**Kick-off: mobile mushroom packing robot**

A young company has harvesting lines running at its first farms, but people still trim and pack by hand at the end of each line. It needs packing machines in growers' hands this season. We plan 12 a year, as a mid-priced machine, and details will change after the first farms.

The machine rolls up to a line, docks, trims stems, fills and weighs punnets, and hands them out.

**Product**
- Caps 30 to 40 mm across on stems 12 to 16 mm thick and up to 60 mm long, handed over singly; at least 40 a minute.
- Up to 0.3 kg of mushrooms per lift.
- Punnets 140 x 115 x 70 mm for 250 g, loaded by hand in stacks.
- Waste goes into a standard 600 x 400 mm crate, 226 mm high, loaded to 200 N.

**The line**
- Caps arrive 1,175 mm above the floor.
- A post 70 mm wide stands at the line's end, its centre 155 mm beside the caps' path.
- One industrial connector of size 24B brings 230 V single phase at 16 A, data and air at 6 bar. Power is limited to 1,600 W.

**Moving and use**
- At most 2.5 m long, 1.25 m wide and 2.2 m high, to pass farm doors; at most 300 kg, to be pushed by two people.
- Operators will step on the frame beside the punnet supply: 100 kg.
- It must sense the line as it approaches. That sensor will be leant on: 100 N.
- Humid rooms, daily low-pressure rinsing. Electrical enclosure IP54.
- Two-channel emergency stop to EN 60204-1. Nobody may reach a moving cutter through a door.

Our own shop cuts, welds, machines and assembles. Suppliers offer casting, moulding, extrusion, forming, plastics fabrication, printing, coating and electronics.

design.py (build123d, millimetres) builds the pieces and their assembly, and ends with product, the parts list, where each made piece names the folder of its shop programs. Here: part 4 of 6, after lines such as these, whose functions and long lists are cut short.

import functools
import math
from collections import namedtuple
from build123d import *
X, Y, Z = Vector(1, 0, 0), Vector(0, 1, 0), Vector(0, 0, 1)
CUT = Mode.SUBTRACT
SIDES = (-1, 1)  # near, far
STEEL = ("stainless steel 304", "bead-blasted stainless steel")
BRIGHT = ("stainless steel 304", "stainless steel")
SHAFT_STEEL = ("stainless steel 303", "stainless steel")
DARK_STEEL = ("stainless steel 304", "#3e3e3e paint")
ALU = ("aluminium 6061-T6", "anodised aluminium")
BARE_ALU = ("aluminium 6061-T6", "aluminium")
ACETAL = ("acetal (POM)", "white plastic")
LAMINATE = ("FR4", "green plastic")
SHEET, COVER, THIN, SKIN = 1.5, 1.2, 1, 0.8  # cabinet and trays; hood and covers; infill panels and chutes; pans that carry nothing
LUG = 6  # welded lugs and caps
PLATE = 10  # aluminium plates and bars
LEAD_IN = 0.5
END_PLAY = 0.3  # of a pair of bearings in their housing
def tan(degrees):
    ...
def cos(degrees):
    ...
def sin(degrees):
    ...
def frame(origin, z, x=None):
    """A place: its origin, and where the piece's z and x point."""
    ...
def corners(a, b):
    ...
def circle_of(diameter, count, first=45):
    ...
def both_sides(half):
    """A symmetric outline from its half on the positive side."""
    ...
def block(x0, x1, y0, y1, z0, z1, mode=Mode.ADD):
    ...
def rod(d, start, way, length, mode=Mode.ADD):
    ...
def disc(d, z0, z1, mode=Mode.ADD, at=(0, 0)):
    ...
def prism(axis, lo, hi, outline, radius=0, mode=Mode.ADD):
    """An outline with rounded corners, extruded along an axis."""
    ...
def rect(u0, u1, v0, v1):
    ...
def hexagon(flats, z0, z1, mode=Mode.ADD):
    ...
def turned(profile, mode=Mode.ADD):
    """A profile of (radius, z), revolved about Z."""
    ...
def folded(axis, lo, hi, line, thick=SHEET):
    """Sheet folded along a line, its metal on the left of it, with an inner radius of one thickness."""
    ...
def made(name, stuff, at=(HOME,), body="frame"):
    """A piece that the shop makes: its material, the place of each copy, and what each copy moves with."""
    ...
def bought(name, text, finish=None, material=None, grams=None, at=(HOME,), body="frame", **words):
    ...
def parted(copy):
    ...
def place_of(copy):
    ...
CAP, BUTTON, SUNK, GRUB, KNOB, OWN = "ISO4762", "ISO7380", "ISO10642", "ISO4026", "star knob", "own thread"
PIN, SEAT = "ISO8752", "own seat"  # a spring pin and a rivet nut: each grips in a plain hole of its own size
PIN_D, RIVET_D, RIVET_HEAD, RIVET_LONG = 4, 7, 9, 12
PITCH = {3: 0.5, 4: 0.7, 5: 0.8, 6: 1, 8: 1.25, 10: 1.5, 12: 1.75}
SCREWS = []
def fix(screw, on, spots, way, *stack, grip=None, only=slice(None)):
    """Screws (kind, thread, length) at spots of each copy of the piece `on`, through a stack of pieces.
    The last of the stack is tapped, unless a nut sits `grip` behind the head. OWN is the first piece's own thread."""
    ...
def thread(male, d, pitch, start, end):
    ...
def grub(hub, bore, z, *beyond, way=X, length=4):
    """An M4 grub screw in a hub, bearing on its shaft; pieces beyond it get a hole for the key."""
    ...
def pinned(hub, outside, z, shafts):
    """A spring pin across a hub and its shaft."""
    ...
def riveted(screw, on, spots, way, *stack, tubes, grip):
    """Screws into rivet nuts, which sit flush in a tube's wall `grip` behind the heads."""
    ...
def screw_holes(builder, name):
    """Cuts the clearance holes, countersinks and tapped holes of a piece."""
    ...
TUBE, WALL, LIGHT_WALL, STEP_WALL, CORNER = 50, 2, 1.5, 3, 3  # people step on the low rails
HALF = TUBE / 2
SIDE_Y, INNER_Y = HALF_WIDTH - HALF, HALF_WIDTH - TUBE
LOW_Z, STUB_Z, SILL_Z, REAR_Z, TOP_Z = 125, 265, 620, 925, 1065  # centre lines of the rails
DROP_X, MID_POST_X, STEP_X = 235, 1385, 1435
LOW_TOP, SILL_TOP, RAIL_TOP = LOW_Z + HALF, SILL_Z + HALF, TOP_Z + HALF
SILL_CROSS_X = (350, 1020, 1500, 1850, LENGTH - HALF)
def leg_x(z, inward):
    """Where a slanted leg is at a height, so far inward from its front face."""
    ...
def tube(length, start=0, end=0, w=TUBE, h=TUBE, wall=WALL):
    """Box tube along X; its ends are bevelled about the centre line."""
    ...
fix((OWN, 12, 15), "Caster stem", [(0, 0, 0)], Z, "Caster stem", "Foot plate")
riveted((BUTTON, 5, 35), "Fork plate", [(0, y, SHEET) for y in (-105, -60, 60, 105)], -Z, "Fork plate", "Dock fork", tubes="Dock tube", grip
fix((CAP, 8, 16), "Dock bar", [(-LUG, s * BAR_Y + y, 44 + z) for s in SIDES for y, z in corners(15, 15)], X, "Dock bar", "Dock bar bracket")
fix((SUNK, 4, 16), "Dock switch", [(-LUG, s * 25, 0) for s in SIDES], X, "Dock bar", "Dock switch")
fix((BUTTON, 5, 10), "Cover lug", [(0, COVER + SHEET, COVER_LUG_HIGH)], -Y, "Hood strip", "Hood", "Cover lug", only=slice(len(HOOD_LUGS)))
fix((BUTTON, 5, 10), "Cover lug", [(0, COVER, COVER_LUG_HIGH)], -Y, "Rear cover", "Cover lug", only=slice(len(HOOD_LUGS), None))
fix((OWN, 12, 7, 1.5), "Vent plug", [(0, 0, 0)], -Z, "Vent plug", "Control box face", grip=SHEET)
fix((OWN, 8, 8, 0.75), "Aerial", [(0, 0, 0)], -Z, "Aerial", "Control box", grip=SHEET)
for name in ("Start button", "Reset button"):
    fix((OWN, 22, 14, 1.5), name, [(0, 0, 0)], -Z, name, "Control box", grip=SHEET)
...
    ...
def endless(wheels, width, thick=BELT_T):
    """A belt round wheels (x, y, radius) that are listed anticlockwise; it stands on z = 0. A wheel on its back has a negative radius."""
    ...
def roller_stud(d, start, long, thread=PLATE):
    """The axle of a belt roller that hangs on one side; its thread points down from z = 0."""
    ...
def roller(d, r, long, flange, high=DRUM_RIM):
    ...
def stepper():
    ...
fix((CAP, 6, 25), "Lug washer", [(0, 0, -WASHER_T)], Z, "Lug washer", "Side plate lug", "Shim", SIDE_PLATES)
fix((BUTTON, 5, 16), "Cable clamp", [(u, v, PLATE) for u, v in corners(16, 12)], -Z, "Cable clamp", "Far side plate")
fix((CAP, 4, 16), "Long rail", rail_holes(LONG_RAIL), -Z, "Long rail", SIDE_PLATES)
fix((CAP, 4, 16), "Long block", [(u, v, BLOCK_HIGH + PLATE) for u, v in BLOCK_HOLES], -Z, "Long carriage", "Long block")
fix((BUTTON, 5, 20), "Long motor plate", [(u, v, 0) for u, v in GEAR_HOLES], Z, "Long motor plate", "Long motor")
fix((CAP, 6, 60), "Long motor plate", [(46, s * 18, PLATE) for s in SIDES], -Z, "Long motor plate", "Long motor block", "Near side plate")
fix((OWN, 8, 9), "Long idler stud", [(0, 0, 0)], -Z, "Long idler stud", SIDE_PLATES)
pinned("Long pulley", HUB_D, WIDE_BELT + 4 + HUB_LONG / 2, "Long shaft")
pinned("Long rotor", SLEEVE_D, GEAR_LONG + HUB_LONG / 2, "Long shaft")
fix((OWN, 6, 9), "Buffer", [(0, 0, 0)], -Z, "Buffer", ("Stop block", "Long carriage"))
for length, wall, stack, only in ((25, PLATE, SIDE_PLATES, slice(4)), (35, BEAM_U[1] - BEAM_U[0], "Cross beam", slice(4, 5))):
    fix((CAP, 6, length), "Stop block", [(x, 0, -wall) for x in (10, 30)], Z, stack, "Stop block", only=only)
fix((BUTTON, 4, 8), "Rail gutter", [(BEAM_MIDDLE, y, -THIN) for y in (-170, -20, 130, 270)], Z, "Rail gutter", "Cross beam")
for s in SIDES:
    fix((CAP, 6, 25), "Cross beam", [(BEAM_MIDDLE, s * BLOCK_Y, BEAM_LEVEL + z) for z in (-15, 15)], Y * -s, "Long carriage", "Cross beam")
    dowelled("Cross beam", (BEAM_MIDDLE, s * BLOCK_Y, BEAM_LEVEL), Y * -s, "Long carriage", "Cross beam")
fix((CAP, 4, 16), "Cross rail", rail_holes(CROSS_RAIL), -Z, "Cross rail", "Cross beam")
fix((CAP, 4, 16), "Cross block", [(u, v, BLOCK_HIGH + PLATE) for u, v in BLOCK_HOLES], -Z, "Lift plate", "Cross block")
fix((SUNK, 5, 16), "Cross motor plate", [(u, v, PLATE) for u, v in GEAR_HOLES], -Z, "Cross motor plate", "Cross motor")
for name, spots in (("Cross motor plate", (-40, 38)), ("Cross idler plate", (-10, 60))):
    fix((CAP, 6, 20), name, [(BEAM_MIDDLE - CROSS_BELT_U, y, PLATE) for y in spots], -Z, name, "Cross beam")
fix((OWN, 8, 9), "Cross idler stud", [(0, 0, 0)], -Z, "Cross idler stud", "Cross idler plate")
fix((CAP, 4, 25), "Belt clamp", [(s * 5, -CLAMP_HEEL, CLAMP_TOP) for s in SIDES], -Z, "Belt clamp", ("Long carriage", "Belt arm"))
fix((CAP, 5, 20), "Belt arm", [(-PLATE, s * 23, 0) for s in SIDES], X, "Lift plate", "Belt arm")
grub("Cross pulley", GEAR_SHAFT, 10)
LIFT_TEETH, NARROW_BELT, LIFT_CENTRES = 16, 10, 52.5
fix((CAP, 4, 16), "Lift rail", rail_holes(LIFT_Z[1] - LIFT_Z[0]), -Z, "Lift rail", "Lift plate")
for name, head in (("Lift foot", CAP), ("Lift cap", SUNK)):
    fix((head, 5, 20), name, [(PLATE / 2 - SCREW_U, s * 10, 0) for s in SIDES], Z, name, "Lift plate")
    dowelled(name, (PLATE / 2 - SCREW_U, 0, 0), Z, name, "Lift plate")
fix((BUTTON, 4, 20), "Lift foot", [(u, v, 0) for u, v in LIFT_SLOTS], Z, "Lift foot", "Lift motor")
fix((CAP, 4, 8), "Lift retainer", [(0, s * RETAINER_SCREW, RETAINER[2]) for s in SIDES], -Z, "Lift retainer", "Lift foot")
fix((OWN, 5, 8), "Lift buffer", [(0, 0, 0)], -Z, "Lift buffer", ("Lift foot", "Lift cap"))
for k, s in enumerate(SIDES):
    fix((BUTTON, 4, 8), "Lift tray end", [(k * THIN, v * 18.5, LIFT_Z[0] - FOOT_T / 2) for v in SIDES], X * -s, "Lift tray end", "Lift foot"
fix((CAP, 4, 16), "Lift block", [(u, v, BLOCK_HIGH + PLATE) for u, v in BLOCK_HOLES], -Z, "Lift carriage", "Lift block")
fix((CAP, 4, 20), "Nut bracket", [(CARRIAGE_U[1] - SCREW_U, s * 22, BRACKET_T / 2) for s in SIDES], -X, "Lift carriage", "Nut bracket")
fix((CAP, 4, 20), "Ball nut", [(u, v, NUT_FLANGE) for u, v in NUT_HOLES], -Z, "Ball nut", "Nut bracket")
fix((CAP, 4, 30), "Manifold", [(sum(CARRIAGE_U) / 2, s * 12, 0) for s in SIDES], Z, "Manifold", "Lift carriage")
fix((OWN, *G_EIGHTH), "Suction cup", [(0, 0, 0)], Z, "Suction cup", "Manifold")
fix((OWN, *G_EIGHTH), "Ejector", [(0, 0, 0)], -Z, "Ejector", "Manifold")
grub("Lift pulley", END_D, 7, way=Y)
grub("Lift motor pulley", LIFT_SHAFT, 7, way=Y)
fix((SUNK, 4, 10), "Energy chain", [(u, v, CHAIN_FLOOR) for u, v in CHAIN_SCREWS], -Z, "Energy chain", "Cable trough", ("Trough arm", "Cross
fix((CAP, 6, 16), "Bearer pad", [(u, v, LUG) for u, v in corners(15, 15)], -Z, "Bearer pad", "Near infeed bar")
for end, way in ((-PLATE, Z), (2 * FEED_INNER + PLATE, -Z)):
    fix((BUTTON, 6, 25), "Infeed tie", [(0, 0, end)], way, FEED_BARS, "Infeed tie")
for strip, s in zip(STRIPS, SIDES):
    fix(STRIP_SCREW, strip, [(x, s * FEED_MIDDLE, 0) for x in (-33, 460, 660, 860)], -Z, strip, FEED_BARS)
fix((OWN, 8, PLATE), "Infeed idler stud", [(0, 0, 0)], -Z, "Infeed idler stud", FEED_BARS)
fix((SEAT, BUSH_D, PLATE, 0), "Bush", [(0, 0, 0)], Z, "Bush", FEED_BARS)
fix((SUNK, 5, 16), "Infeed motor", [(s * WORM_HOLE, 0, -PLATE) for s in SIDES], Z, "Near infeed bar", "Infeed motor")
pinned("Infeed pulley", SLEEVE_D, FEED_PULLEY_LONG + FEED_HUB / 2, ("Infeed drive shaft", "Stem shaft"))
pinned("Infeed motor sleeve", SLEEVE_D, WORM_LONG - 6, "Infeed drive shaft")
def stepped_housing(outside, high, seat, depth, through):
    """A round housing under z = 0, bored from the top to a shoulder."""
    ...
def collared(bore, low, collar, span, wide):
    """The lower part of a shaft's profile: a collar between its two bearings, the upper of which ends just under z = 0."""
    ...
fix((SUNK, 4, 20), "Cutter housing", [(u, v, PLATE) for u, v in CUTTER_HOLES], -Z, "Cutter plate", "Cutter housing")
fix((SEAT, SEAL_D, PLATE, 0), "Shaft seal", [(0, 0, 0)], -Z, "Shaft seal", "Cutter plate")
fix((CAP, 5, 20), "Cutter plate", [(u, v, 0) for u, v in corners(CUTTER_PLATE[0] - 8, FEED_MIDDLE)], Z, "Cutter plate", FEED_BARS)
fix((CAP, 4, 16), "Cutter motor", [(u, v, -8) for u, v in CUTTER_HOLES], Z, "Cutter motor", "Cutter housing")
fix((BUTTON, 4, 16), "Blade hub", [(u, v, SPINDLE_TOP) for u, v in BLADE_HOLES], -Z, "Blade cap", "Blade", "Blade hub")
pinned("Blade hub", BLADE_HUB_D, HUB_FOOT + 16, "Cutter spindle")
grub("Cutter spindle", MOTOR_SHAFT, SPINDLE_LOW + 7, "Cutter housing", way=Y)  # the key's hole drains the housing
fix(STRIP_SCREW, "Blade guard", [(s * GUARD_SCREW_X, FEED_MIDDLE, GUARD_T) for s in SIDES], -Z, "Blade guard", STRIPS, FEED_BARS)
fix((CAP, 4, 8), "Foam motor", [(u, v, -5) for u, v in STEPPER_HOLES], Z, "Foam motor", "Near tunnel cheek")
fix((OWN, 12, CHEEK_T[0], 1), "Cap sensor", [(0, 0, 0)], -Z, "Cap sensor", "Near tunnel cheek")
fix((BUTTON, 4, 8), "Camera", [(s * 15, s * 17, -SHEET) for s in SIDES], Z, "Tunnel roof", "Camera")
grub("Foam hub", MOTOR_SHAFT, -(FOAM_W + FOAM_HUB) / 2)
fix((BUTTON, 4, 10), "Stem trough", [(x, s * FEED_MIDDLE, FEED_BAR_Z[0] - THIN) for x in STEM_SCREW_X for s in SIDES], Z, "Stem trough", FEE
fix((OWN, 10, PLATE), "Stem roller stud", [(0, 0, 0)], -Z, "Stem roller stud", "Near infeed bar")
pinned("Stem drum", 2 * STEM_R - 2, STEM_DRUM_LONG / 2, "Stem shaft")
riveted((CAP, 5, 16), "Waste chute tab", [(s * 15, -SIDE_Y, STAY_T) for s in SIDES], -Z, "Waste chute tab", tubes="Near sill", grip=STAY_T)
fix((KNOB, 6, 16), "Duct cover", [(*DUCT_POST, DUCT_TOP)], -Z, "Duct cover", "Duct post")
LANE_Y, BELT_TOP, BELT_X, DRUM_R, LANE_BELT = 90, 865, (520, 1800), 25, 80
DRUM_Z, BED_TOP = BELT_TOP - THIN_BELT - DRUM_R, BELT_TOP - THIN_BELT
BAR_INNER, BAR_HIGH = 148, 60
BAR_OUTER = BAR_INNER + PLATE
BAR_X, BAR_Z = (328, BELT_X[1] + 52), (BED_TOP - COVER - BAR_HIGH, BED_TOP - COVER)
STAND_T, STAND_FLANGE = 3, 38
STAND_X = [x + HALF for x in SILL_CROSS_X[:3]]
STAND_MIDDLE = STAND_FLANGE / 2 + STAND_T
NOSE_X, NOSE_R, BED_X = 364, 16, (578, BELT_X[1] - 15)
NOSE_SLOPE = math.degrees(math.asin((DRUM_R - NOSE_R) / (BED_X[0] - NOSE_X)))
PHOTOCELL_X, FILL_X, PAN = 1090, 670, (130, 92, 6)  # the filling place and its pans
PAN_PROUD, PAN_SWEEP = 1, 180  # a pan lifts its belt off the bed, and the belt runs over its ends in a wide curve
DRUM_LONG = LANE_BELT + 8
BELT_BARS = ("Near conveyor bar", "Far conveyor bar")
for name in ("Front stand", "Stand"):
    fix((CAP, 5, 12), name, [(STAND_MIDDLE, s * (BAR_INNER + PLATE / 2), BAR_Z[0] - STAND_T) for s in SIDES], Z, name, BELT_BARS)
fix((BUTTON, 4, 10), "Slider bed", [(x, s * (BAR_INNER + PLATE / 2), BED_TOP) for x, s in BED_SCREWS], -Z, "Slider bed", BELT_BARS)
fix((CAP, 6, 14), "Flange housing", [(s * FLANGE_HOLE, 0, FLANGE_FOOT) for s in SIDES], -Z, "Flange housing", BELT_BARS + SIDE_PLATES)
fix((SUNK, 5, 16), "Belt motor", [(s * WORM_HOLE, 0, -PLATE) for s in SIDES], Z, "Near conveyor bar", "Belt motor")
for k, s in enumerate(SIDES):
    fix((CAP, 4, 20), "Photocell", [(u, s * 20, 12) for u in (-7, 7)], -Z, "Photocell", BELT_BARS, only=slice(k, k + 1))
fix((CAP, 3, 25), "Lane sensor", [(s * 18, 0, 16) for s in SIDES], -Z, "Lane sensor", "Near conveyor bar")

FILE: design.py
fix((OWN, 10, PLATE), "Nose roller stud", [(0, 0, 0)], -Z, "Nose roller stud", "Far conveyor bar")
grub("Flange ring", ROLLER_SHAFT, FLANGE_LONG - 4, way=Y)
pinned("Belt drum", HUB_D, DRUM_LONG + HUB_LONG / 2, ("Belt tail shaft", "Belt drive shaft"))
pinned("Belt motor sleeve", SLEEVE_D, WORM_LONG - 6, "Belt drive shaft")

# Side guides: rods welded to flat posts
GUIDE_D, POST_T, POST_W = 10, 5, 20
GUIDE_Y = BAR_OUTER + POST_T + GUIDE_D / 2
GUIDE_Z, TIE_Z, LOW_ROD_Z = 908, 770, 717
BULKHEAD_X = SILL_CROSS_X[0] - HALF
GUIDE_X, GUIDE_POST_X, BOW_X, HANGER_X = (180, 1480), (345, 1014, 1465), (752, 1135), 591
made("Guide rod", BRIGHT, [frame((GUIDE_X[0], s * GUIDE_Y, GUIDE_Z), X) for s in SIDES])


def make_guide_rod():
    with BuildPart() as p:
        disc(GUIDE_D, 0, GUIDE_X[1] - GUIDE_X[0])
    return p.part


made("Tie rod", BRIGHT, [frame((BULKHEAD_X, s * GUIDE_Y, TIE_Z), X) for s in SIDES])


def make_tie_rod():
    with BuildPart() as p:
        disc(GUIDE_D, 0, GUIDE_X[1] - BULKHEAD_X)
        screw_holes(p, "Tie rod")
    return p.part


made("Low rod", BRIGHT, [frame((HANGER_X - POST_W / 2, -GUIDE_Y, LOW_ROD_Z), X)])


def make_low_rod():
    with BuildPart() as p:
        disc(GUIDE_D, 0, 260)
    return p.part


made("Guide post", BRIGHT, [Pos(x, s * (BAR_OUTER + POST_T / 2), 0) for s in SIDES for x in GUIDE_POST_X])


def make_guide_post():
    with BuildPart() as p:
        block(-POST_W / 2, POST_W / 2, -POST_T / 2, POST_T / 2, TIE_Z - 10, GUIDE_Z + 7)
        screw_holes(p, "Guide post")
    return p.part


made("Guide bow", BRIGHT, [Pos(x, -GUIDE_Y, (GUIDE_Z + TIE_Z) / 2) for x in BOW_X])


def make_guide_bow():
    with BuildPart() as p:
        half = (GUIDE_Z - TIE_Z) / 2
        with BuildSketch(Plane.YZ):
            SlotArc(Edge.make_three_point_arc((0, -half), (-20, 0), (0, half)), 12)
            with Locations((0, -half), (0, half)):
                Circle(9)
                Circle(GUIDE_D / 2 + 0.1, mode=CUT)
        extrude(amount=3)
    return p.part


made("Splash plate", STEEL, [Pos(HANGER_X, -BAR_OUTER - POST_T, 0)])


def make_splash_plate():
    with BuildPart() as p:
        a = POST_W / 2
        prism("y", 0, 2, [(a, TIE_Z + 10), (-a, TIE_Z + 10), (-a, LOW_ROD_Z + 12), (-150, LOW_ROD_Z + 12), (-150, LOW_ROD_Z - 42), (a, LOW_ROD_Z - 42)], 3)
    return p.part


for k, s in enumerate(SIDES):
    fix((BUTTON, 5, 12), "Guide post", [(0, s * POST_T / 2, BAR_Z[0] + z) for z in (12, 40)], Y * -s, "Guide post", BELT_BARS, only=slice(3 * k, 3 * k + 3))


# Front bulkhead, with the valves on it; a bus box hangs on the middle stand
VALVES_AT = (0, 622)
made("Bulkhead", STEEL, [Pos(BULKHEAD_X - STAND_T, 0, 0)])


def make_bulkhead():
    with BuildPart() as p:
        prism("x", 0, STAND_T, both_sides([(INNER_Y - 4, SILL_Z - 22), (INNER_Y - 4, 668), (340, 690), (196, 690), (196, 850), (12, 850), (12, 940)]), 4)
        for s in SIDES:
            for low, high in ((696, 736), (758, 838)):
                prism("x", 0, STAND_T, rect(s * 50, s * 126, low, high), 8, CUT)
        prism("x", 0, STAND_T, rect(-8, 8, 675, 835), 6, CUT)
        for s in SIDES:
            prism("x", 0, STAND_T, rect(s * 246, s * 270, 650, 672), 3, CUT)
            for y, z in ((31, 668), (106, 651), (106, 668), (128, 660), (152, 668)):
                rod(5.5, (0, s * y, z), X, STAND_T, CUT)
        screw_holes(p, "Bulkhead")
    return p.part


bought("Valve terminal", "valve terminal 24 V with four 5/2 valves and a dump valve, 6 bar", "#8c8e90 paint", "aluminium A380", 520, [frame((BULKHEAD_X - STAND_T, *VALVES_AT), -X, Y)])


def make_valve_terminal():
    with BuildPart() as p:
        block(-75, 75, -36, 36, 0, 8)
        block(-55, 55, -36, 36, 8, 22)
        with Locations((0, 0, 36)), GridLocations(21, 0, 5, 1):
            Box(17, 62, 28)
        with Locations((0, 0, 52)), GridLocations(21, 34, 5, 2):
            Cylinder(5, 8)
        screw_holes(p, "Valve terminal")
    return p.part


made("Valve guard", STEEL, [Pos(BULKHEAD_X - STAND_T, *VALVES_AT)])


def make_valve_guard():
    with BuildPart() as p:
        folded("x", -45, 0, [(77, 30), (77, -42), (-77, -42), (-77, 30)])
    return p.part


bought("Bus box", "field bus box 24 V for eight sensors, IP67", "#8aa0a0 paint", "aluminium A380", 350, [frame((STAND_X[1], -88, 700), -X, Y)])


def make_bus_box():
    with BuildPart() as p:
        prism("z", 0, 88, rect(-30, 30, -24, 24), 4)
        screw_holes(p, "Bus box")
    return p.part


riveted((BUTTON, 5, 16), "Bulkhead", [(0, s * y, SILL_Z) for s in SIDES for y in (130, 340)], X, "Bulkhead", tubes="Bulkhead tube", grip=STAND_T)
riveted((CAP, 5, 25), "Valve terminal", [(s * 65, 0, 8) for s in SIDES], -Z, "Valve terminal", "Bulkhead", tubes="Bulkhead tube", grip=8 + STAND_T)
fix((KNOB, 6, 16), "Tie rod", [(0, 0, -STAND_T)], Z, "Bulkhead", "Tie rod")
fix((CAP, 5, 12), "Bus box", [(s * 18, 0, -STAND_T) for s in SIDES], Z, "Stand", "Bus box")


# ---------------------------------------------------------------- Scales and pusher A8
# Each lane's cell lies between the belt's strands and carries a pan that stands proud of the bed, so that the punnet's whole weight lies on it; the head fills until the weight is reached

CELL, CELL_PAD, CELL_HOLE = (130, 30, 22), 10, 7.5
CELL_END, PAN_Z = CELL[0] / 2 - 13, BED_TOP + PAN_PROUD - PAN[2]
CELLS = [Pos(FILL_X + CELL_END, s * LANE_Y, PAN_Z - CELL_PAD) for s in SIDES]
POST_HIGH, TRANSFER_T = 56, 5  # the transfer plate lies 1.4 under the near belt's top and 2 to 8 over the far one's, which slopes there
PUNNET, PUNNET_RIM, PUNNET_CORNER, PUNNET_FLOOR = (140, 115, 70), 2, 12, 9  # the floor is so much smaller all round
PUSH, PUSH_AT, PADDLE_Y, PADDLE_T, PUSH_BRACKET = 200, (400, 975), -158, 2, 4
PADDLE_Z, PADDLE_LIP = 882, 10  # the lip meets a punnet's wall 19 over its floor, so that it slides and does not tip
BARREL, GUIDE_RODS, END_PLATE = (64, 33, PUSH + 33), 46, (62, 25, 8)
BARREL_Y, BARREL_TOP = PADDLE_Y + PUSH + END_PLATE[2] + 5, PUSH_AT[1] + BARREL[1] / 2
CYLINDER = "compact guided air cylinder, bore 16, stroke 200, 6 bar, two guide rods of 10, two reed switches, flow controls"
ON_PUSHER = frame((PUSH_AT[0], BARREL_Y, PUSH_AT[1]), -Y, X)
bought("Load cell", "single-point load cell 5 kg with built-in overload stops, IP67", "aluminium", "aluminium 6061-T6", 170, CELLS)


def make_load_cell():
    with BuildPart() as p:
        block(-CELL[0] / 2, CELL[0] / 2, -CELL[1] / 2, CELL[1] / 2, -CELL[2], 0)
        prism("y", -CELL[1], CELL[1], rect(-24, 24, 4 - CELL[2], -4), 6, CUT)
        screw_holes(p, "Load cell")
    return p.part


made("Cell bar", ALU, [Pos(FILL_X + 2 * CELL_END, 0, PAN_Z - CELL_PAD)])


def make_cell_bar():
    with BuildPart() as p:
        block(-15, 15, -BAR_INNER, BAR_INNER, 0, CELL_PAD)
        screw_holes(p, "Cell bar")
    return p.part


made("Cell pad", ALU, [place * Pos(-CELL_END, 0, 0) for place in CELLS])


def make_cell_pad():
    with BuildPart() as p:
        block(-15, 15, -CELL[1] / 2, CELL[1] / 2, 0, CELL_PAD)
        screw_holes(p, "Cell pad")
    return p.part


made("Weighing pan", ALU, [Pos(FILL_X, s * LANE_Y, PAN_Z) for s in SIDES])


def make_weighing_pan():
    with BuildPart() as p:
        prism("z", 0, PAN[2], rect(-PAN[0] / 2, PAN[0] / 2, -PAN[1] / 2, PAN[1] / 2), 4)
        screw_holes(p, "Weighing pan")
    return p.part


made("Transfer post", ALU, [Pos(STAND_X[0] + STAND_MIDDLE, y, BAR_Z[0]) for y in (-110, 10)])


def make_transfer_post():
    with BuildPart() as p:
        disc(25, 0, POST_HIGH)
        screw_holes(p, "Transfer post")
    return p.part


made("Transfer plate", ALU, [Pos(0, 0, BAR_Z[0] + POST_HIGH)])


def make_transfer_plate():
    with BuildPart() as p:
        prism("z", 0, TRANSFER_T, rect(BAR_X[0] + 32, BELT_X[0] - 20, 3 - BAR_INNER, LANE_Y - PUNNET[1] / 2 + PUNNET_FLOOR - 3), 5)
        screw_holes(p, "Transfer plate")
    return p.part


made("Pusher bracket", STEEL, [Pos(0, BARREL_Y, BARREL_TOP)])


def make_pusher_bracket():
    with BuildPart() as p:
        root = leg_x(BARREL_TOP + PUSH_BRACKET, TUBE)
        prism("z", 0, PUSH_BRACKET, rect(root, PUSH_AT[0] + 22, 8, 142), 3)
        prism("z", 0, PUSH_BRACKET, rect(root + 25, PUSH_AT[0] - 25, 42, 108), 8, CUT)
        screw_holes(p, "Pusher bracket")
    return p.part


bought("Pusher barrel", CYLINDER, "anodised aluminium", "aluminium 6063-T6", 850, [ON_PUSHER])


def make_pusher_barrel():
    with BuildPart() as p:
        prism("z", -BARREL[2], 0, rect(-BARREL[0] / 2, BARREL[0] / 2, -BARREL[1] / 2, BARREL[1] / 2), 2)
        disc(16, -PUSH - 24, -12, CUT)
        disc(8.06, -12, 0, CUT)
        for s in SIDES:
            disc(10.06, -BARREL[2], 0, CUT, (s * GUIDE_RODS / 2, 0))
        screw_holes(p, "Pusher barrel")
    return p.part


bought("Pusher rod", CYLINDER, "stainless steel", "stainless steel 304", 450, [ON_PUSHER], "pusher")


def make_pusher_rod():
    with BuildPart() as p:
        face = BARREL_Y - PADDLE_Y
        prism("z", face - END_PLATE[2], face, rect(-END_PLATE[0] / 2, END_PLATE[0] / 2, -END_PLATE[1] / 2, END_PLATE[1] / 2), 2)
        disc(15.94, -24, -12)
        disc(8, -12, face)
        for s in SIDES:
            disc(10, -45, face, at=(s * GUIDE_RODS / 2, 0))
        screw_holes(p, "Pusher rod")
    return p.part


made("Pusher paddle", BRIGHT, [Pos(PUSH_AT[0], PADDLE_Y, PUSH_AT[1])], "pusher")


def make_pusher_paddle():
    with BuildPart() as p:
        low, front, rear = PADDLE_Z - PUSH_AT[1], -14, 108
        folded("x", front - 10, rear, [(PADDLE_LIP, low + PADDLE_T), (0, low + PADDLE_T), (0, 12)], PADDLE_T)
        prism("y", -PADDLE_T, PADDLE_LIP, [(front, low), (rear, low), (rear, low + 30), (24, -14), (24, 12), (front - 10, 12), (front - 10, -14), (front, low + 30)], mode=Mode.INTERSECT)
        screw_holes(p, "Pusher paddle")
    return p.part


fix((SUNK, 5, 25), "Load cell", [(CELL_END, s * CELL_HOLE, CELL_PAD) for s in SIDES], -Z, "Cell bar", "Load cell")
fix((SUNK, 5, 25), "Load cell", [(-CELL_END, s * CELL_HOLE, CELL_PAD + PAN[2]) for s in SIDES], -Z, "Weighing pan", "Cell pad", "Load cell")
for s in SIDES:
    fix((BUTTON, 4, 20), "Cell bar", [(x, s * BAR_OUTER, CELL_PAD / 2) for x in (-8, 8)], Y * -s, BELT_BARS, "Cell bar")
fix((CAP, 5, 12), "Transfer post", [(0, 0, -STAND_T)], Z, "Front stand", "Transfer post")
fix((SUNK, 5, 16), "Transfer post", [(0, 0, POST_HIGH + TRANSFER_T)], -Z, "Transfer plate", "Transfer post")
fix((CAP, 5, 12), "Pusher barrel", [(s * 11, BARREL[1] / 2 + PUSH_BRACKET, z) for s in SIDES for z in (-20, -130)], -Y, "Pusher bracket", "Pusher barrel")
fix((CAP, 5, 10), "Pusher paddle", [(s * 11, -PADDLE_T, 0) for s in SIDES], Y, "Pusher paddle", "Pusher rod")


# ---------------------------------------------------------------- Denesters A6: four screws a lane let one punnet go at each turn

STACK_X, DECK_Z, DECK_T, DECK_POST = 1660, 1140, 6, 30
DECK_TOP = DECK_Z + DECK_T
DECK_SPOTS = [(x, s * 250) for x in SILL_CROSS_X[2:4] for s in SIDES]
DECK = rect(SILL_CROSS_X[2] - 18, SILL_CROSS_X[3] + 36, -268, 268)
WORM_D, WORM_LONG_Z, WORM_LEAD, WORM_GROOVE, WORM_HUB = 60, 40, 20, (5, 5), 12  # groove: deep, wide
WORM_REACH = (PUNNET[0] / 2 + WORM_D / 2 - WORM_GROOVE[0] + 1, 50)
WORM_SPOTS = [(WORM_REACH[0], WORM_REACH[1]), (-WORM_REACH[0], WORM_REACH[1]), (-WORM_REACH[0], -WORM_REACH[1]), (WORM_REACH[0], -WORM_REACH[1])]
STEPPER_U, BACK_IDLER_AT, BACK_IDLER_R = 183.5, (130, 25.3), 15  # two idlers on the belt's back keep six teeth in mesh at every pulley
TAKE_UP = 8  # the steppers slide in slots to tension their belts

WORM_TEETH, STEPPER_TEETH, PULLEY_Z = 24, 12, DECK_T + 4
LANES = [Pos(STACK_X, s * LANE_Y, DECK_Z) for s in SIDES]
WORMS = [lane * Pos(*spot, 0) for lane in LANES for spot in WORM_SPOTS]
TIMED = [place * Rot(0, 0, 90 + 90 * math.copysign(1, spot[0])) for place, spot in zip(WORMS, 2 * WORM_SPOTS)]  # all four grooves meet the rim together
STEPPERS = [lane * Pos(STEPPER_U, 0, 0) for lane in LANES]
DENESTERS = ["near denester", "far denester"]
WORM_BODIES = [lane + word for lane in DENESTERS for word in ("", " screw 2", " screw 3", " screw 4")]
STEPPER_BODIES = [lane + " rotor" for lane in DENESTERS]
STEPPER = "closed-loop stepper motor NEMA 23, 48 V 3 A, 1.2 N m, with absolute multi-turn encoder, IP65"
BACK_IDLER = "flanged smooth idler 30 for a belt of 10, on sealed bearings with M8 stud"
BACK_IDLERS = [lane * Pos(BACK_IDLER_AT[0], s * BACK_IDLER_AT[1], DECK_T) for lane in LANES for s in SIDES]
WINDOW = (PUNNET[0] / 2 + 2, PUNNET[1] / 2 + 2)
BORE_6000, SEAT_6000, WIDE_6000, _ = BEARINGS["6000"]
WORM_SPAN, WORM_HOUSING_HIGH, WORM_HOLES = 30, 36, circle_of(37, 3, 0)
TIP_CUT, TIP_R, TIP_BACK = (10, 1.5), 28, 7  # blunts the thread where it runs out at each end: wide and deep, radius, degrees
WORM_TIPS = [((TIP_R * cos(angle), TIP_R * sin(angle), z), way) for angle, z, way in ((270 - TIP_BACK, 0, -Z), (TIP_BACK, -WORM_LONG_Z, Z))]
WORM_TOP = -WORM_HOUSING_HIGH - 4
WORM_HOUSING = stepped_housing(48, WORM_HOUSING_HIGH, SEAT_6000, WORM_SPAN, SEAT_6000 - 6)
WORM_SHAFT_TOP, PULLEY_HUB = PULLEY_Z + NARROW_BELT + 4 + HUB_LONG, 20
WORM_SHAFT = [(0, WORM_TOP - WORM_LONG_Z - WORM_HUB), *collared(BORE_6000, WORM_TOP - WORM_LONG_Z - WORM_HUB, 13, WORM_SPAN, WIDE_6000), (BORE_6000 / 2, WORM_SHAFT_TOP - LEAD_IN), (BORE_6000 / 2 - LEAD_IN, WORM_SHAFT_TOP), (0, WORM_SHAFT_TOP)]
WORM = [(BORE_6000 / 2, -WORM_LONG_Z - WORM_HUB), (HUB_D / 2 - 1, -WORM_LONG_Z - WORM_HUB), (HUB_D / 2, 1 - WORM_LONG_Z - WORM_HUB), (HUB_D / 2, -WORM_LONG_Z), (WORM_D / 2, -WORM_LONG_Z), (WORM_D / 2, 0), (BORE_6000 / 2 + LEAD_IN, 0), (BORE_6000 / 2, -LEAD_IN)]


def stack_windows(z0, z1):
    a, b = WINDOW
    for s in SIDES:
        prism("z", z0, z1, rect(STACK_X - a, STACK_X + a, s * LANE_Y - b, s * LANE_Y + b), PUNNET_CORNER, CUT)


made("Deck post", STEEL, [Pos(*spot, SILL_TOP) * Rot(0, -90, 0) for spot in DECK_SPOTS])


def make_deck_post():
    with BuildPart() as p:
        tube(DECK_Z - PLATE - SILL_TOP, w=DECK_POST, h=DECK_POST, wall=LIGHT_WALL)
    return p.part


made("Post cap", STEEL, [Pos(*spot, DECK_Z) for spot in DECK_SPOTS])


def make_post_cap():
    with BuildPart() as p:
        prism("z", -PLATE, 0, rect(-18, 18, -18, 18), 3)
        screw_holes(p, "Post cap")
    return p.part


made("Denester deck", ALU)


def make_denester_deck():
    with BuildPart() as p:
        prism("z", DECK_Z, DECK_TOP, DECK, 10)
        stack_windows(DECK_Z, DECK_TOP)
        for s in SIDES:
            prism("z", DECK_Z, DECK_TOP, rect(1535, 1815, s * 182, s * 245), 12, CUT)
        for place in WORMS:
            rod(SEAT_6000 - 5, place.position, Z, DECK_T, CUT)
        with BuildSketch(Plane.XY.offset(DECK_Z)):
            with Locations(*[(place.position.X, place.position.Y) for place in STEPPERS]):
                SlotCenterToCenter(TAKE_UP, STEPPER_PILOT + 0.4)
                with Locations(*STEPPER_HOLES):
                    SlotCenterToCenter(TAKE_UP, DECK_T)
        extrude(amount=DECK_T, mode=CUT)
        screw_holes(p, "Denester deck")
    return p.part


made("Denester housing", ALU, WORMS)


def make_denester_housing():
    with BuildPart() as p:
        turned(WORM_HOUSING)
        screw_holes(p, "Denester housing")
    return p.part


made("Denester shaft", SHAFT_STEEL, TIMED, WORM_BODIES)


def make_denester_shaft():
    with BuildPart() as p:
        turned(WORM_SHAFT)
        screw_holes(p, "Denester shaft")
    return p.part


WORM_BEARINGS = [place * Pos(0, 0, z) for place in WORMS for z in (-WORM_SPAN, -WIDE_6000 - END_PLAY)]
bought("Denester bearing outer", sealed("6000"), *BEARING_STEEL, at=WORM_BEARINGS)


def make_denester_bearing_outer():
    with BuildPart() as p:
        outer_ring("6000")
    return p.part


bought("Denester bearing inner", sealed("6000"), *BEARING_STEEL, at=WORM_BEARINGS, body=each(WORM_BODIES, 2))


def make_denester_bearing_inner():
    with BuildPart() as p:
        inner_ring("6000")
    return p.part


made("Denester screw", ACETAL, [place * Pos(0, 0, WORM_TOP) for place in TIMED], WORM_BODIES)


def make_denester_screw():
    with BuildPart() as p:
        turned(WORM)
        (deep, wide), r = WORM_GROOVE, WORM_D / 2
        section = Face(Wire.make_polygon([(u, 0, v) for u, v in rect(r - deep, r + 1, 0, wide)]))
        turn = sweep(section, Edge.make_helix(WORM_LEAD, WORM_LEAD, r), is_frenet=True, mode=Mode.PRIVATE)
        for k in range(1, WORM_LONG_Z // WORM_LEAD + 2):
            add(Pos(0, 0, WORM_LEAD / 4 - k * WORM_LEAD) * Rot(0, 0, 90) * turn, mode=CUT)
        for spot, way in WORM_TIPS:
            rod(TIP_CUT[0], spot, way, TIP_CUT[1], CUT)
        screw_holes(p, "Denester screw")
    return p.part


bought("Denester pulley", "toothed pulley T5, 24 teeth, bore 10, with hub", "aluminium", "aluminium 6061-T6", 45, [place * Pos(0, 0, PULLEY_Z) for place in TIMED], WORM_BODIES)


def make_denester_pulley():
    with BuildPart() as p:
        toothed_pulley(WORM_TEETH, NARROW_BELT, BORE_6000, PULLEY_HUB)
        screw_holes(p, "Denester pulley")
    return p.part


bought("Denester motor", STEPPER, "black paint", "aluminium A380", 820, STEPPERS)


def make_denester_motor():
    with BuildPart() as p:
        stepper()
        socket((-15, 0, -76), -Z)
        screw_holes(p, "Denester motor")
    return p.part


bought("Denester rotor", STEPPER, "stainless steel", "stainless steel 303", 70, STEPPERS, STEPPER_BODIES)


def make_denester_rotor():
    with BuildPart() as p:
        rotor(MOTOR_SHAFT, STEPPER_SHAFT)
    return p.part


bought("Stepper pulley", "toothed pulley T5, 12 teeth, bore 8", "aluminium", "aluminium 6061-T6", 8, [place * Pos(0, 0, PULLEY_Z) for place in STEPPERS], STEPPER_BODIES)


def make_stepper_pulley():
    with BuildPart() as p:
        toothed_pulley(STEPPER_TEETH, NARROW_BELT, MOTOR_SHAFT)
        screw_holes(p, "Stepper pulley")
    return p.part


bought("Back idler stud", BACK_IDLER, "stainless steel", "stainless steel 304", 15, BACK_IDLERS)


def make_back_idler_stud():
    with BuildPart() as p:
        roller_stud(8, PULLEY_Z - DECK_T, NARROW_BELT + 4, DECK_T)
    return p.part


bought("Back idler", BACK_IDLER, "aluminium", "aluminium 6061-T6", 25, [place * Pos(0, 0, PULLEY_Z - DECK_T) for place in BACK_IDLERS], [f"{lane} idler {k}" for lane in DENESTERS for k in (1, 2)])


def make_back_idler():
    with BuildPart() as p:
        roller(8, BACK_IDLER_R, NARROW_BELT + 4, 1)
    return p.part


bought("Denester belt", "toothed belt T5 x 10, 840 long", "#39423f plastic", "TPU", 20, [lane * Pos(0, 0, PULLEY_Z + 2) for lane in LANES])


def make_denester_belt():
    with BuildPart() as p:
        out, back = ((BACK_IDLER_AT[0], s * BACK_IDLER_AT[1], -BACK_IDLER_R - BELT_T) for s in (1, -1))
        endless([(STEPPER_U, 0, tip_radius(STEPPER_TEETH)), out, *[(*spot, tip_radius(WORM_TEETH)) for spot in WORM_SPOTS], back], NARROW_BELT)
    return p.part


fix((BUTTON, 4, 16), "Denester housing", [(u, v, DECK_T) for u, v in WORM_HOLES], -Z, "Denester deck", "Denester housing")
fix((BUTTON, 5, 16), "Denester motor", [(u, v, DECK_T) for u, v in STEPPER_HOLES], -Z, "Denester deck", "Denester motor")
pinned("Denester screw", HUB_D, -WORM_LONG_Z - WORM_HUB / 2, "Denester shaft")
pinned("Denester pulley", PULLEY_HUB, NARROW_BELT + 4 + HUB_LONG / 2, "Denester shaft")
fix((OWN, 8, DECK_T), "Back idler stud", [(0, 0, 0)], -Z, "Back idler stud", "Denester deck")
grub("Stepper pulley", MOTOR_SHAFT, 7)


# ---------------------------------------------------------------- Punnet magazine

SPACER, MAGAZINE_T = 36, 3
MAGAZINE_Z = DECK_TOP + SPACER + MAGAZINE_T
ROD_D, ROD_BEND, TALL_ROD, SHORT_ROD = 8, 24, (742, 18, 25), (335, 45, 22)  # straight, tip, its angle
POST_D, POST_X, POST_Y, POST_TOP, TOP_BAR_T = 20, 1565, (-155, 205), 1935, 6
ROD_Y, ROD_X = PUNNET[1] / 2 + 6.5, PUNNET[0] / 2 + 6.5
TALL_RODS = [(1605, LANE_Y + ROD_Y, 90), (1650, LANE_Y + ROD_Y, 90), (1610, ROD_Y - LANE_Y, 90), (1668, ROD_Y - LANE_Y, 90), (1612, -LANE_Y - ROD_Y, 0), (1722, -LANE_Y - ROD_Y, 0)]
SHORT_RODS = [(STACK_X + ROD_X, LANE_Y, 0), (STACK_X + ROD_X, -125, 0), (1772, -LANE_Y - ROD_Y, 0)]
GUIDE_CORNER, GUIDE_T, GUIDE_LEGS = (STACK_X - PUNNET[0] / 2 - 4, LANE_Y - PUNNET[1] / 2 - 4), SHEET, (92, 122)
STAY_POST, STAY_TOP, STRAP_Z = (GUIDE_CORNER[0] - 5 - POST_D / 2, 52), 1822, (1565, 1823)


def bent_rod(straight, tip, angle):
    with BuildLine() as path:
        Line((0, 0, 0), (0, 0, straight))
        bend = TangentArc((0, 0, straight), (ROD_BEND * (1 - cos(angle)), 0, straight + ROD_BEND * sin(angle)), tangent=Z)
        Line(bend @ 1, bend @ 1 + (bend % 1) * tip)
    with BuildSketch() as section:
        Circle(ROD_D / 2)
    sweep(section.sketch, path.line)


made("Deck spacer", ALU, [Pos(*spot, DECK_TOP) for spot in DECK_SPOTS])


def make_deck_spacer():
    with BuildPart() as p:
        disc(20, 0, SPACER)
        screw_holes(p, "Deck spacer")
    return p.part


made("Magazine plate", STEEL)


def make_magazine_plate():
    with BuildPart() as p:
        prism("z", MAGAZINE_Z - MAGAZINE_T, MAGAZINE_Z, DECK, 10)
        stack_windows(MAGAZINE_Z - MAGAZINE_T, MAGAZINE_Z)
        for s in SIDES:
            prism("z", MAGAZINE_Z - MAGAZINE_T, MAGAZINE_Z, rect(1600, 1810, s * 185, s * 245), 12, CUT)
        disc(8, MAGAZINE_Z - MAGAZINE_T, MAGAZINE_Z, CUT, STAY_POST)  # drains the stay
        screw_holes(p, "Magazine plate")
    return p.part


made("Stack sleeve", STEEL, [lane * Pos(0, 0, DECK_T) * Rot(0, 0, turn) for lane in LANES for turn in (0, 180)])


def make_stack_sleeve():
    """Two of these line a stack's way between plate and deck, and keep fingers from belt and pulleys."""
    with BuildPart() as p:
        a, b = WINDOW
        folded("z", 1, SPACER, [(0, b), (a, b), (a, -b), (0, -b)], THIN)
    return p.part


made("Magazine collar", STEEL, [Pos(0, 0, COVER_TOP - 7)])


def make_magazine_collar():
    with BuildPart() as p:
        prism("z", 0, SHEET, rect(1535, 1840, -173, 235), 8)  # ties the rods together and closes the cover round them
        for near, far in ((-LANE_Y - ROD_Y, ROD_Y - LANE_Y), (GUIDE_CORNER[1], LANE_Y + ROD_Y)):
            prism("z", 0, SHEET, rect(GUIDE_CORNER[0], STACK_X + ROD_X, near, far), 2 * GUIDE_T, CUT)
        for x, y, _ in TALL_RODS + SHORT_RODS:
            disc(ROD_D + 0.2, 0, SHEET, CUT, (x, y))
        disc(POST_D + 0.2, 0, SHEET, CUT, STAY_POST)
        for y in POST_Y:
            disc(POST_D + 0.6, 0, SHEET, CUT, (POST_X, y))
    return p.part


made("Tall guide rod", BRIGHT, [Pos(x, y, MAGAZINE_Z) * Rot(0, 0, turn) for x, y, turn in TALL_RODS])


def make_tall_guide_rod():
    with BuildPart() as p:
        bent_rod(*TALL_ROD)
    return p.part


made("Short guide rod", BRIGHT, [Pos(x, y, MAGAZINE_Z) * Rot(0, 0, turn) for x, y, turn in SHORT_RODS])


def make_short_guide_rod():
    with BuildPart() as p:
        bent_rod(*SHORT_ROD)
    return p.part


made("Stack guide", DARK_STEEL, [Pos(*GUIDE_CORNER, 0)])


def make_stack_guide():
    with BuildPart() as p:
        folded("z", MAGAZINE_Z, POST_TOP, [(0, GUIDE_LEGS[1]), (0, 0), (GUIDE_LEGS[0], 0)], GUIDE_T)
        prism("x", 0, GUIDE_T, [(GUIDE_LEGS[1], STAY_TOP), (GUIDE_LEGS[1], POST_TOP), (62, POST_TOP)], mode=CUT)
    return p.part


made("Guide stay", STEEL, [Pos(*STAY_POST, MAGAZINE_Z)])


def make_guide_stay():
    with BuildPart() as p:
        turned(rect(POST_D / 2 - WALL, POST_D / 2, 0, STAY_TOP - MAGAZINE_Z))
    return p.part


bought("Tube plug", "ribbed flush plug for a tube 20 x 2", "#c4c4c2 plastic", "HDPE", None, [Pos(*STAY_POST, STAY_TOP)])


def make_tube_plug():
    with BuildPart() as p:
        bore = POST_D / 2 - WALL
        turned([(0, -16), (bore - 1, -16), (bore, -14), (bore, 0), (POST_D / 2, 0), (POST_D / 2 - 1, 1.5), (0, 1.5)])
    return p.part


made("Stay bar", DARK_STEEL, [Pos(GUIDE_CORNER[0], 0, STAY_TOP)])


def make_stay_bar():
    with BuildPart() as p:
        block(-5, 0, 20, 172, -20, 0)
    return p.part


made("Guide strap", BRIGHT, [Pos(*GUIDE_CORNER, z) for z in STRAP_Z])


def make_guide_strap():
    with BuildPart() as p:
        prism("y", -2, 0, rect(6, 132, -4, 4), 1)
    return p.part


made("Magazine post", ALU, [Pos(POST_X, y, MAGAZINE_Z) for y in POST_Y])


def make_magazine_post():
    with BuildPart() as p:
        disc(POST_D, 0, POST_TOP - MAGAZINE_Z)
        screw_holes(p, "Magazine post")
    return p.part


made("Top bar", ALU, [Pos(POST_X, 0, POST_TOP)])


def make_top_bar():
    with BuildPart() as p:
        prism("z", 0, TOP_BAR_T, rect(-11, 11, POST_Y[0] - 42, POST_Y[1] + 36), 4)
        screw_holes(p, "Top bar")
    return p.part


fix((CAP, 8, 55), "Post cap", [(0, 0, MAGAZINE_Z - DECK_Z)], -Z, "Magazine plate", "Deck spacer", "Denester deck", "Post cap")
fix((CAP, 6, 16), "Magazine post", [(0, 0, -MAGAZINE_T)], Z, "Magazine plate", "Magazine post")
fix((KNOB, 6, 16), "Top bar", [(0, y, TOP_BAR_T) for y in POST_Y], -Z, "Top bar", "Magazine post")

PUNNETS = [Pos(NOSE_X, LANE_Y + 13, DRUM_Z) * Rot(0, -NOSE_SLOPE, 0) * Pos(28, 0, NOSE_R + THIN_BELT), Pos(FILL_X, LANE_Y, BELT_TOP + PAN_PROUD)]
bought("Punnet", "mushroom punnet 250 g, 140 x 115 x 70", "#7c3434 plastic", "PP", 9, PUNNETS, prop=True)


def make_punnet():
    with BuildPart() as p:
        a, b, high = PUNNET[0] / 2, PUNNET[1] / 2, PUNNET[2]
        prism("z", high - PUNNET_RIM, high, rect(-a, a, -b, b), PUNNET_CORNER)
        for inset, mode in ((0, Mode.ADD), (0.8, CUT)):
            for z, narrower in ((inset, PUNNET_FLOOR), (high, 4)):
                with BuildSketch(Plane.XY.offset(z)):
                    RectangleRounded(2 * (a - narrower - inset), 2 * (b - narrower - inset), 9 - inset)
            loft(mode=mode)
    return p.part


# ---------------------------------------------------------------- Inside the cabinet

BACK_X, BACK_Z, BACK_T = (415, 884), (183, 557), 4
BACK_Y = CAB_Y[0] + SHEET + LUG
BACK_FACE = BACK_Y + BACK_T
BACK_SPOTS = [(x, z) for x in (BACK_X[0] + 14, BACK_X[1] - 14) for z in (325, 420)]
DIN_Z, DIN_HIGH, DIN_HALF = (245, 490), 7.5, 17.5  # top-hat rail 35 x 7.5 to EN 60715
EARTH_AT, FRAME_EARTH_AT = (395, 440), (807, 630)
BOARD, BOARD_T, BOARD_AT, BOARD_HOLES, STANDOFF = (110, 60), 1.6, (700, 368), corners(50, 25), 10


def on_back(x, z, out=0):
    """A place on the mounting plate; its x points to the front and its y up."""
    return frame((x, BACK_FACE + out, z), Y, -X)


def on_din(row, *xs):
    return [on_back(x, DIN_Z[row]) for x in xs]


def din_module(wide, high, deep):
    """A housing that hooks over the rail, with a step for its terminals at the top and the bottom."""
    a = high / 2
    prism("x", -wide / 2, wide / 2, both_sides([(a, 3), (a, 0.6 * deep), (a - 12, 0.6 * deep), (a - 12, deep)]))
    prism("x", -wide, wide, both_sides([(14, 0), (14, DIN_HIGH - 1.02), (DIN_HALF + 0.02, DIN_HIGH - 1.02), (DIN_HALF + 0.02, DIN_HIGH)]), mode=CUT)


made("Plate boss", STEEL, [Pos(x, BACK_Y, z) for x, z in BACK_SPOTS])


def make_plate_boss():
    with BuildPart() as p:
        prism("y", -LUG, 0, rect(-12, 12, -12, 12), 3)
        screw_holes(p, "Plate boss")
    return p.part


made("Mounting plate", BARE_ALU)


def make_mounting_plate():
    with BuildPart() as p:
        prism("y", BACK_Y, BACK_FACE, rect(*BACK_X, *BACK_Z), 4)
        screw_holes(p, "Mounting plate")
    return p.part


bought("DIN rail", "top-hat rail 35 x 7.5", "zinc steel", "galvanised steel DX51D", 150, [on_back(sum(BACK_X) / 2, z) for z in DIN_Z])


def make_din_rail():
    with BuildPart() as p:
        half = (BACK_X[1] - BACK_X[0]) / 2 - 2
        outside = both_sides([(13.5, 0), (13.5, DIN_HIGH - 1), (DIN_HALF, DIN_HIGH - 1), (DIN_HALF, DIN_HIGH)])
        prism("x", -half, half, outside)
        block(-half, half, -12.5, 12.5, 1, DIN_HIGH, CUT)
        screw_holes(p, "DIN rail")
    return p.part


bought("Servo drive", "servo drive 48 V 12 A, 30 A peak, with 24 V logic supply, field bus and safe torque off, rail clip", "dark grey plastic", "PC-ABS V0", 450, on_din(0, 438, 478, 518))


def make_servo_drive():
    with BuildPart() as p:
        din_module(38, 120, 105)
    return p.part


bought("Brushless drive", "brushless motor drive 48 V 5 A, with 24 V logic supply, field bus, braking and encoder output, rail clip", "grey plastic", "PC-ABS V0", 160, on_din(0, 553, 582, 611, 640))


def make_brushless_drive():
    with BuildPart() as p:
        din_module(27, 100, 80)
    return p.part


bought("Stepper drive", "closed-loop stepper drive 48 V 4 A, with 24 V logic supply and field bus, rail clip", "black plastic", "PC-ABS V0", 180, on_din(0, 670, 700, 730))


def make_stepper_drive():
    with BuildPart() as p:
        din_module(28, 105, 78)
    return p.part


bought("Controller", "motion controller 24 V with inputs, outputs and field bus, rail clip", "light grey plastic", "PC-ABS V0", 450, on_din(0, 792))


def make_controller():
    with BuildPart() as p:
        din_module(88, 100, 75)
    return p.part


bought("Breaker", "lockable residual current breaker 230 V 16 A 30 mA, rail clip", "white plastic", "PA6 V0", 200, on_din(1, 437))


def make_breaker():
    with BuildPart() as p:
        din_module(36, 86, 75)
    return p.part


bought("Drive supply", "power supply 230 V to 48 V 30 A, 1440 W, 45 A for 5 s, rail clip", "aluminium", "aluminium 5052-H32", 2400, on_din(1, 532))


def make_drive_supply():
    with BuildPart() as p:
        din_module(125, 125, 130)
    return p.part


bought("Control supply", "power supply 230 V to 24 V 5 A, 120 W, rail clip", "aluminium", "aluminium 5052-H32", 550, on_din(1, 622))


def make_control_supply():
    with BuildPart() as p:
        din_module(40, 125, 115)
    return p.part


bought("Contactor", "safety contactor 48 V 40 A, coil 24 V, with mirror contact, rail clip", "grey plastic", "PA6 V0", 350, on_din(1, 672, 719))


def make_contactor():
    with BuildPart() as p:
        din_module(45, 80, 95)
    return p.part


bought("Fuse block", "distribution block 48 V 60 A with eleven fused ways: three of 16 A, eight of 6 A, rail clip", "grey plastic", "PA6 V0", 220, on_din(1, 771))


def make_fuse_block():
    with BuildPart() as p:
        din_module(54, 110, 70)
    return p.part


bought("Brake chopper", "brake chopper 48 V with resistor, 50 W, 800 W peak, rail clip", "aluminium", "aluminium 5052-H32", 250, on_din(1, 816))


def make_brake_chopper():
    with BuildPart() as p:
        din_module(30, 100, 100)
    return p.part


bought("Safety relay", "configurable safety relay 24 V, two channels an input, manual reset, standstill monitor, delayed and guard lock outputs, rail clip", "yellow plastic", "PA6 V0", 280, on_din(1, 857))


def make_safety_relay():
    with BuildPart() as p:
        din_module(45, 100, 115)
    return p.part


bought("Weighing amplifier", "load cell amplifier 24 V, two channels, rail clip", "green plastic", "PA6 V0", 120, on_din(0, 850))


def make_weighing_amplifier():
    with BuildPart() as p:
        din_module(22.5, 100, 100)
    return p.part


bought("End stop", "end stop for a top-hat rail, rail clip", "grey plastic", "PA6 V0", 8, on_din(0, 865))


def make_end_stop():
    with BuildPart() as p:
        din_module(6.9, 50, 40)
    return p.part


bought("Earth terminal", "protective earth terminal 4 mm2, four ways, rail clip", "#9fb52a plastic", "PA6 V0", 12, on_din(1, 458.5))


def make_earth_terminal():
    with BuildPart() as p:
        din_module(6.9, 64, 46)
    return p.part


EARTH_STUDS = [frame((x, y, z), way) for (x, z), y, way in ((EARTH_AT, CAB_Y[0] + SHEET, Y), (EARTH_AT, LID_Y, -Y), (FRAME_EARTH_AT, INNER_Y - SHEET, -Y))]  # cabinet, lid, frame
bought("Earth stud", "weld-on earth stud M6 with ring lugs, toothed lock washer and nut", "stainless steel", "stainless steel 304", 9, EARTH_STUDS)


def make_earth_stud():
    with BuildPart() as p:
        turned([(0, 0), (7, 0), (7, 2.5), (3, 2.5), (3, 14), (0, 14)])
        hexagon(10, 2.5, 7.5)
    return p.part


bought("Board spacer", "hexagon spacer M3 x 10, male and female", "brass", "brass C360", 2, [on_back(*BOARD_AT) * Pos(u, v, 0) for u, v in BOARD_HOLES])


def make_board_spacer():
    with BuildPart() as p:
        hexagon(5.5, 0, STANDOFF)
        disc(3, -5, 0)
        screw_holes(p, "Board spacer")
    return p.part


made("Valve board", LAMINATE, [on_back(*BOARD_AT, STANDOFF)])


def make_valve_board():
    with BuildPart() as p:
        prism("z", 0, BOARD_T, rect(-BOARD[0] / 2, BOARD[0] / 2, -BOARD[1] / 2, BOARD[1] / 2))
        screw_holes(p, "Valve board")
    return p.part


POWER, SIGNALS = (302, 383), (279, 373)  # each layer's y in the cable entry and on the riser
SLOT_PITCH = 11
ENTRIES = {  # for each row, the diameter of the cable in each slot
    POWER[0]: {**dict.fromkeys((-6, -5, -3, -1, 0, 1, 2, 3, 5), 6), -4: 7, -2: 8},
    SIGNALS[0]: {**dict.fromkeys(range(-7, 7), 4), -5: 6, -4: 6, 7: 3},
    GLAND_AT[1]: {-7: 6},
}
bought("Cable entry", "split cable entry frame with gasket and strain-relieving grommets, 170 x 50, IP54", "black plastic", "PA6 V0", 60, [Pos(*GLAND_AT, CAB_Z[1])])


def make_cable_entry():
    with BuildPart() as p:
        a, b = GLAND_SIZE[0] / 2, GLAND_SIZE[1] / 2
        prism("z", 0, 4, rect(-a - 14, a + 14, -b - 6, b + 6), 5)
        prism("z", -5, 0, rect(-a, a, -b, b), 5)
        for y, row in ENTRIES.items():
            for slot, d in row.items():
                disc(d, -5, 4, CUT, (slot * SLOT_PITCH, y - GLAND_AT[1]))
        screw_holes(p, "Cable entry")
    return p.part

# Rivet nuts take every screw that goes into a tube
RIVET_NUTS = [frame(screw.seat, screw.way) for screw in SCREWS if screw[:2] == (SEAT, RIVET_D)]
bought("Rivet nut", "countersunk knurled rivet nut M5, stainless", "stainless steel", "stainless steel 304", None, RIVET_NUTS, threads=[thread(False, 5, PITCH[5], Z * 5, Z * RIVET_LONG)])


def make_rivet_nut():
    with BuildPart() as p:
        r = RIVET_D / 2
        turned([(2.75, 0), (RIVET_HEAD / 2, 0), (r, RIVET_HEAD / 2 - r), (r, RIVET_LONG), (2.5, RIVET_LONG), (2.5, 5), (2.75, 5)])
    return p.part


DIN_MODULES = ["Servo drive", "Brushless drive", "Stepper drive", "Controller", "Breaker", "Drive supply", "Control supply", "Contactor", "Fuse block", "Brake chopper", "Safety relay", "Weighing amplifier", "End stop", "Earth terminal"]
fix((BUTTON, 5, 8), "Plate boss", [(0, BACK_T, 0)], -Y, "Mounting plate", "Plate boss")
fix((BUTTON, 4, 6), "DIN rail", [(x, 0, 1) for x in (-200, 0, 200)], -Z, "DIN rail", "Mounting plate")
fix((OWN, 3, 5), "Board spacer", [(0, 0, 0)], -Z, "Board spacer", "Mounting plate")
fix((CAP, 3, 6), "Valve board", [(u, v, BOARD_T) for u, v in BOARD_HOLES], -Z, "Valve board", "Board spacer")
fix((BUTTON, 4, 6), "Cable entry", [(s * (GLAND_SIZE[0] / 2 + 8), 0, -SHEET) for s in SIDES], Z, "Cabinet shell", "Cable entry")


# ---------------------------------------------------------------- Cables and air lines

RISER_X, RISER_Z = (645, 815), (SILL_Z - 15, TOP_Z - 19)
made("Cable riser", STEEL)


def make_cable_riser():
    with BuildPart() as p:
        prism("y", INNER_Y - SHEET, INNER_Y, rect(*RISER_X, *RISER_Z), 5)
        for k in range(4):
            prism("y", INNER_Y - SHEET, INNER_Y, rect(RISER_X[0] + 12, RISER_X[1] - 12, 660 + 95 * k, 735 + 95 * k), 6, CUT)  # leaves rungs for the cable ties
    return p.part


GREY = "#a6a8aa rubber"
SERVO_CABLE, CHAIN_CABLE, MOTOR_CABLE, SIGNAL, AIR, AIR_MAIN = (8, GREY), (7, GREY), (6, GREY), (4, GREY), (4, "#c9ccd0 rubber"), (6, "#c9ccd0 rubber")
MAINS, COAX, EARTH = (9, "black rubber"), (3, "black rubber"), (3, "#9fb52a rubber")
CORE, BRANCH, TWIN = ((d, "#27408b rubber") for d in (5.5, 7, 5))  # 1 x 6, 2 x 2.5 and 2 x 0.75 mm2
BEND = 3.4  # radius, in diameters
CHAIN_RUN = 7  # the middle of a chain's cables, above the seat of its end link
COLUMN_DIP = (26, 1300)  # behind the cross chain's end the leads dip under the hood's slope: how far from the column's middle, and to what height
CROSSING_X, CROSSING_Z = STEP_X + HALF - 4, TOP_Z - HALF - 6  # the leads to the near side hang under the rear cross tube


def cable(kind, *runs):
    """Runs of (body, corners), each tied to its body; from one run to the next the cable is a free loop."""
    (d, finish), through = kind, []
    for body, points in runs:
        points = [Vector(point) for point in points]
        ways = [(b - a).normalized() for a, b in zip(points, points[1:])]
        marks = [(points[0], ways[0])]
        for corner, come, go in zip(points[1:], ways, ways[1:]):
            back = BEND * d * tan(come.get_angle(go) / 2)
            marks += [(corner - come * back, come), (corner + go * back, go)]
        marks.append((points[-1], ways[-1]))
        through += [[body, [round(v, 1) for v in point], [round(v, 3) for v in way]] for point, way in marks]
    return {"d": d, "finish": finish, "through": through}


def terminal(copy, across=0, up=0):
    """A point on the front of a unit in the cabinet."""
    return place_of(copy).position + Vector(across, BOXES[parted(copy)[0]][2][1], up)


def link(kind, start, end, y=240):
    """A lead between two terminals in the cabinet."""
    return cable(kind, ("frame", [start, (start.X, y, start.Z), (end.X, y, end.Z), end]))


def to_entry(start, layer, slot, top=645):
    """From a terminal up through the cable entry."""
    x, y = GLAND_AT[0] + slot * SLOT_PITCH, layer[0]
    return [start, (start.X, y, start.Z), (x, y, 540), (x, y, top)]


def up_riser(start, layer, slot, z):
    """From a terminal through the cable entry, and up the riser to a height."""
    points = to_entry(start, layer, slot, 625)
    x = points[-1][0]
    return [*points, (x, layer[1], 680), (x, layer[1], z)]
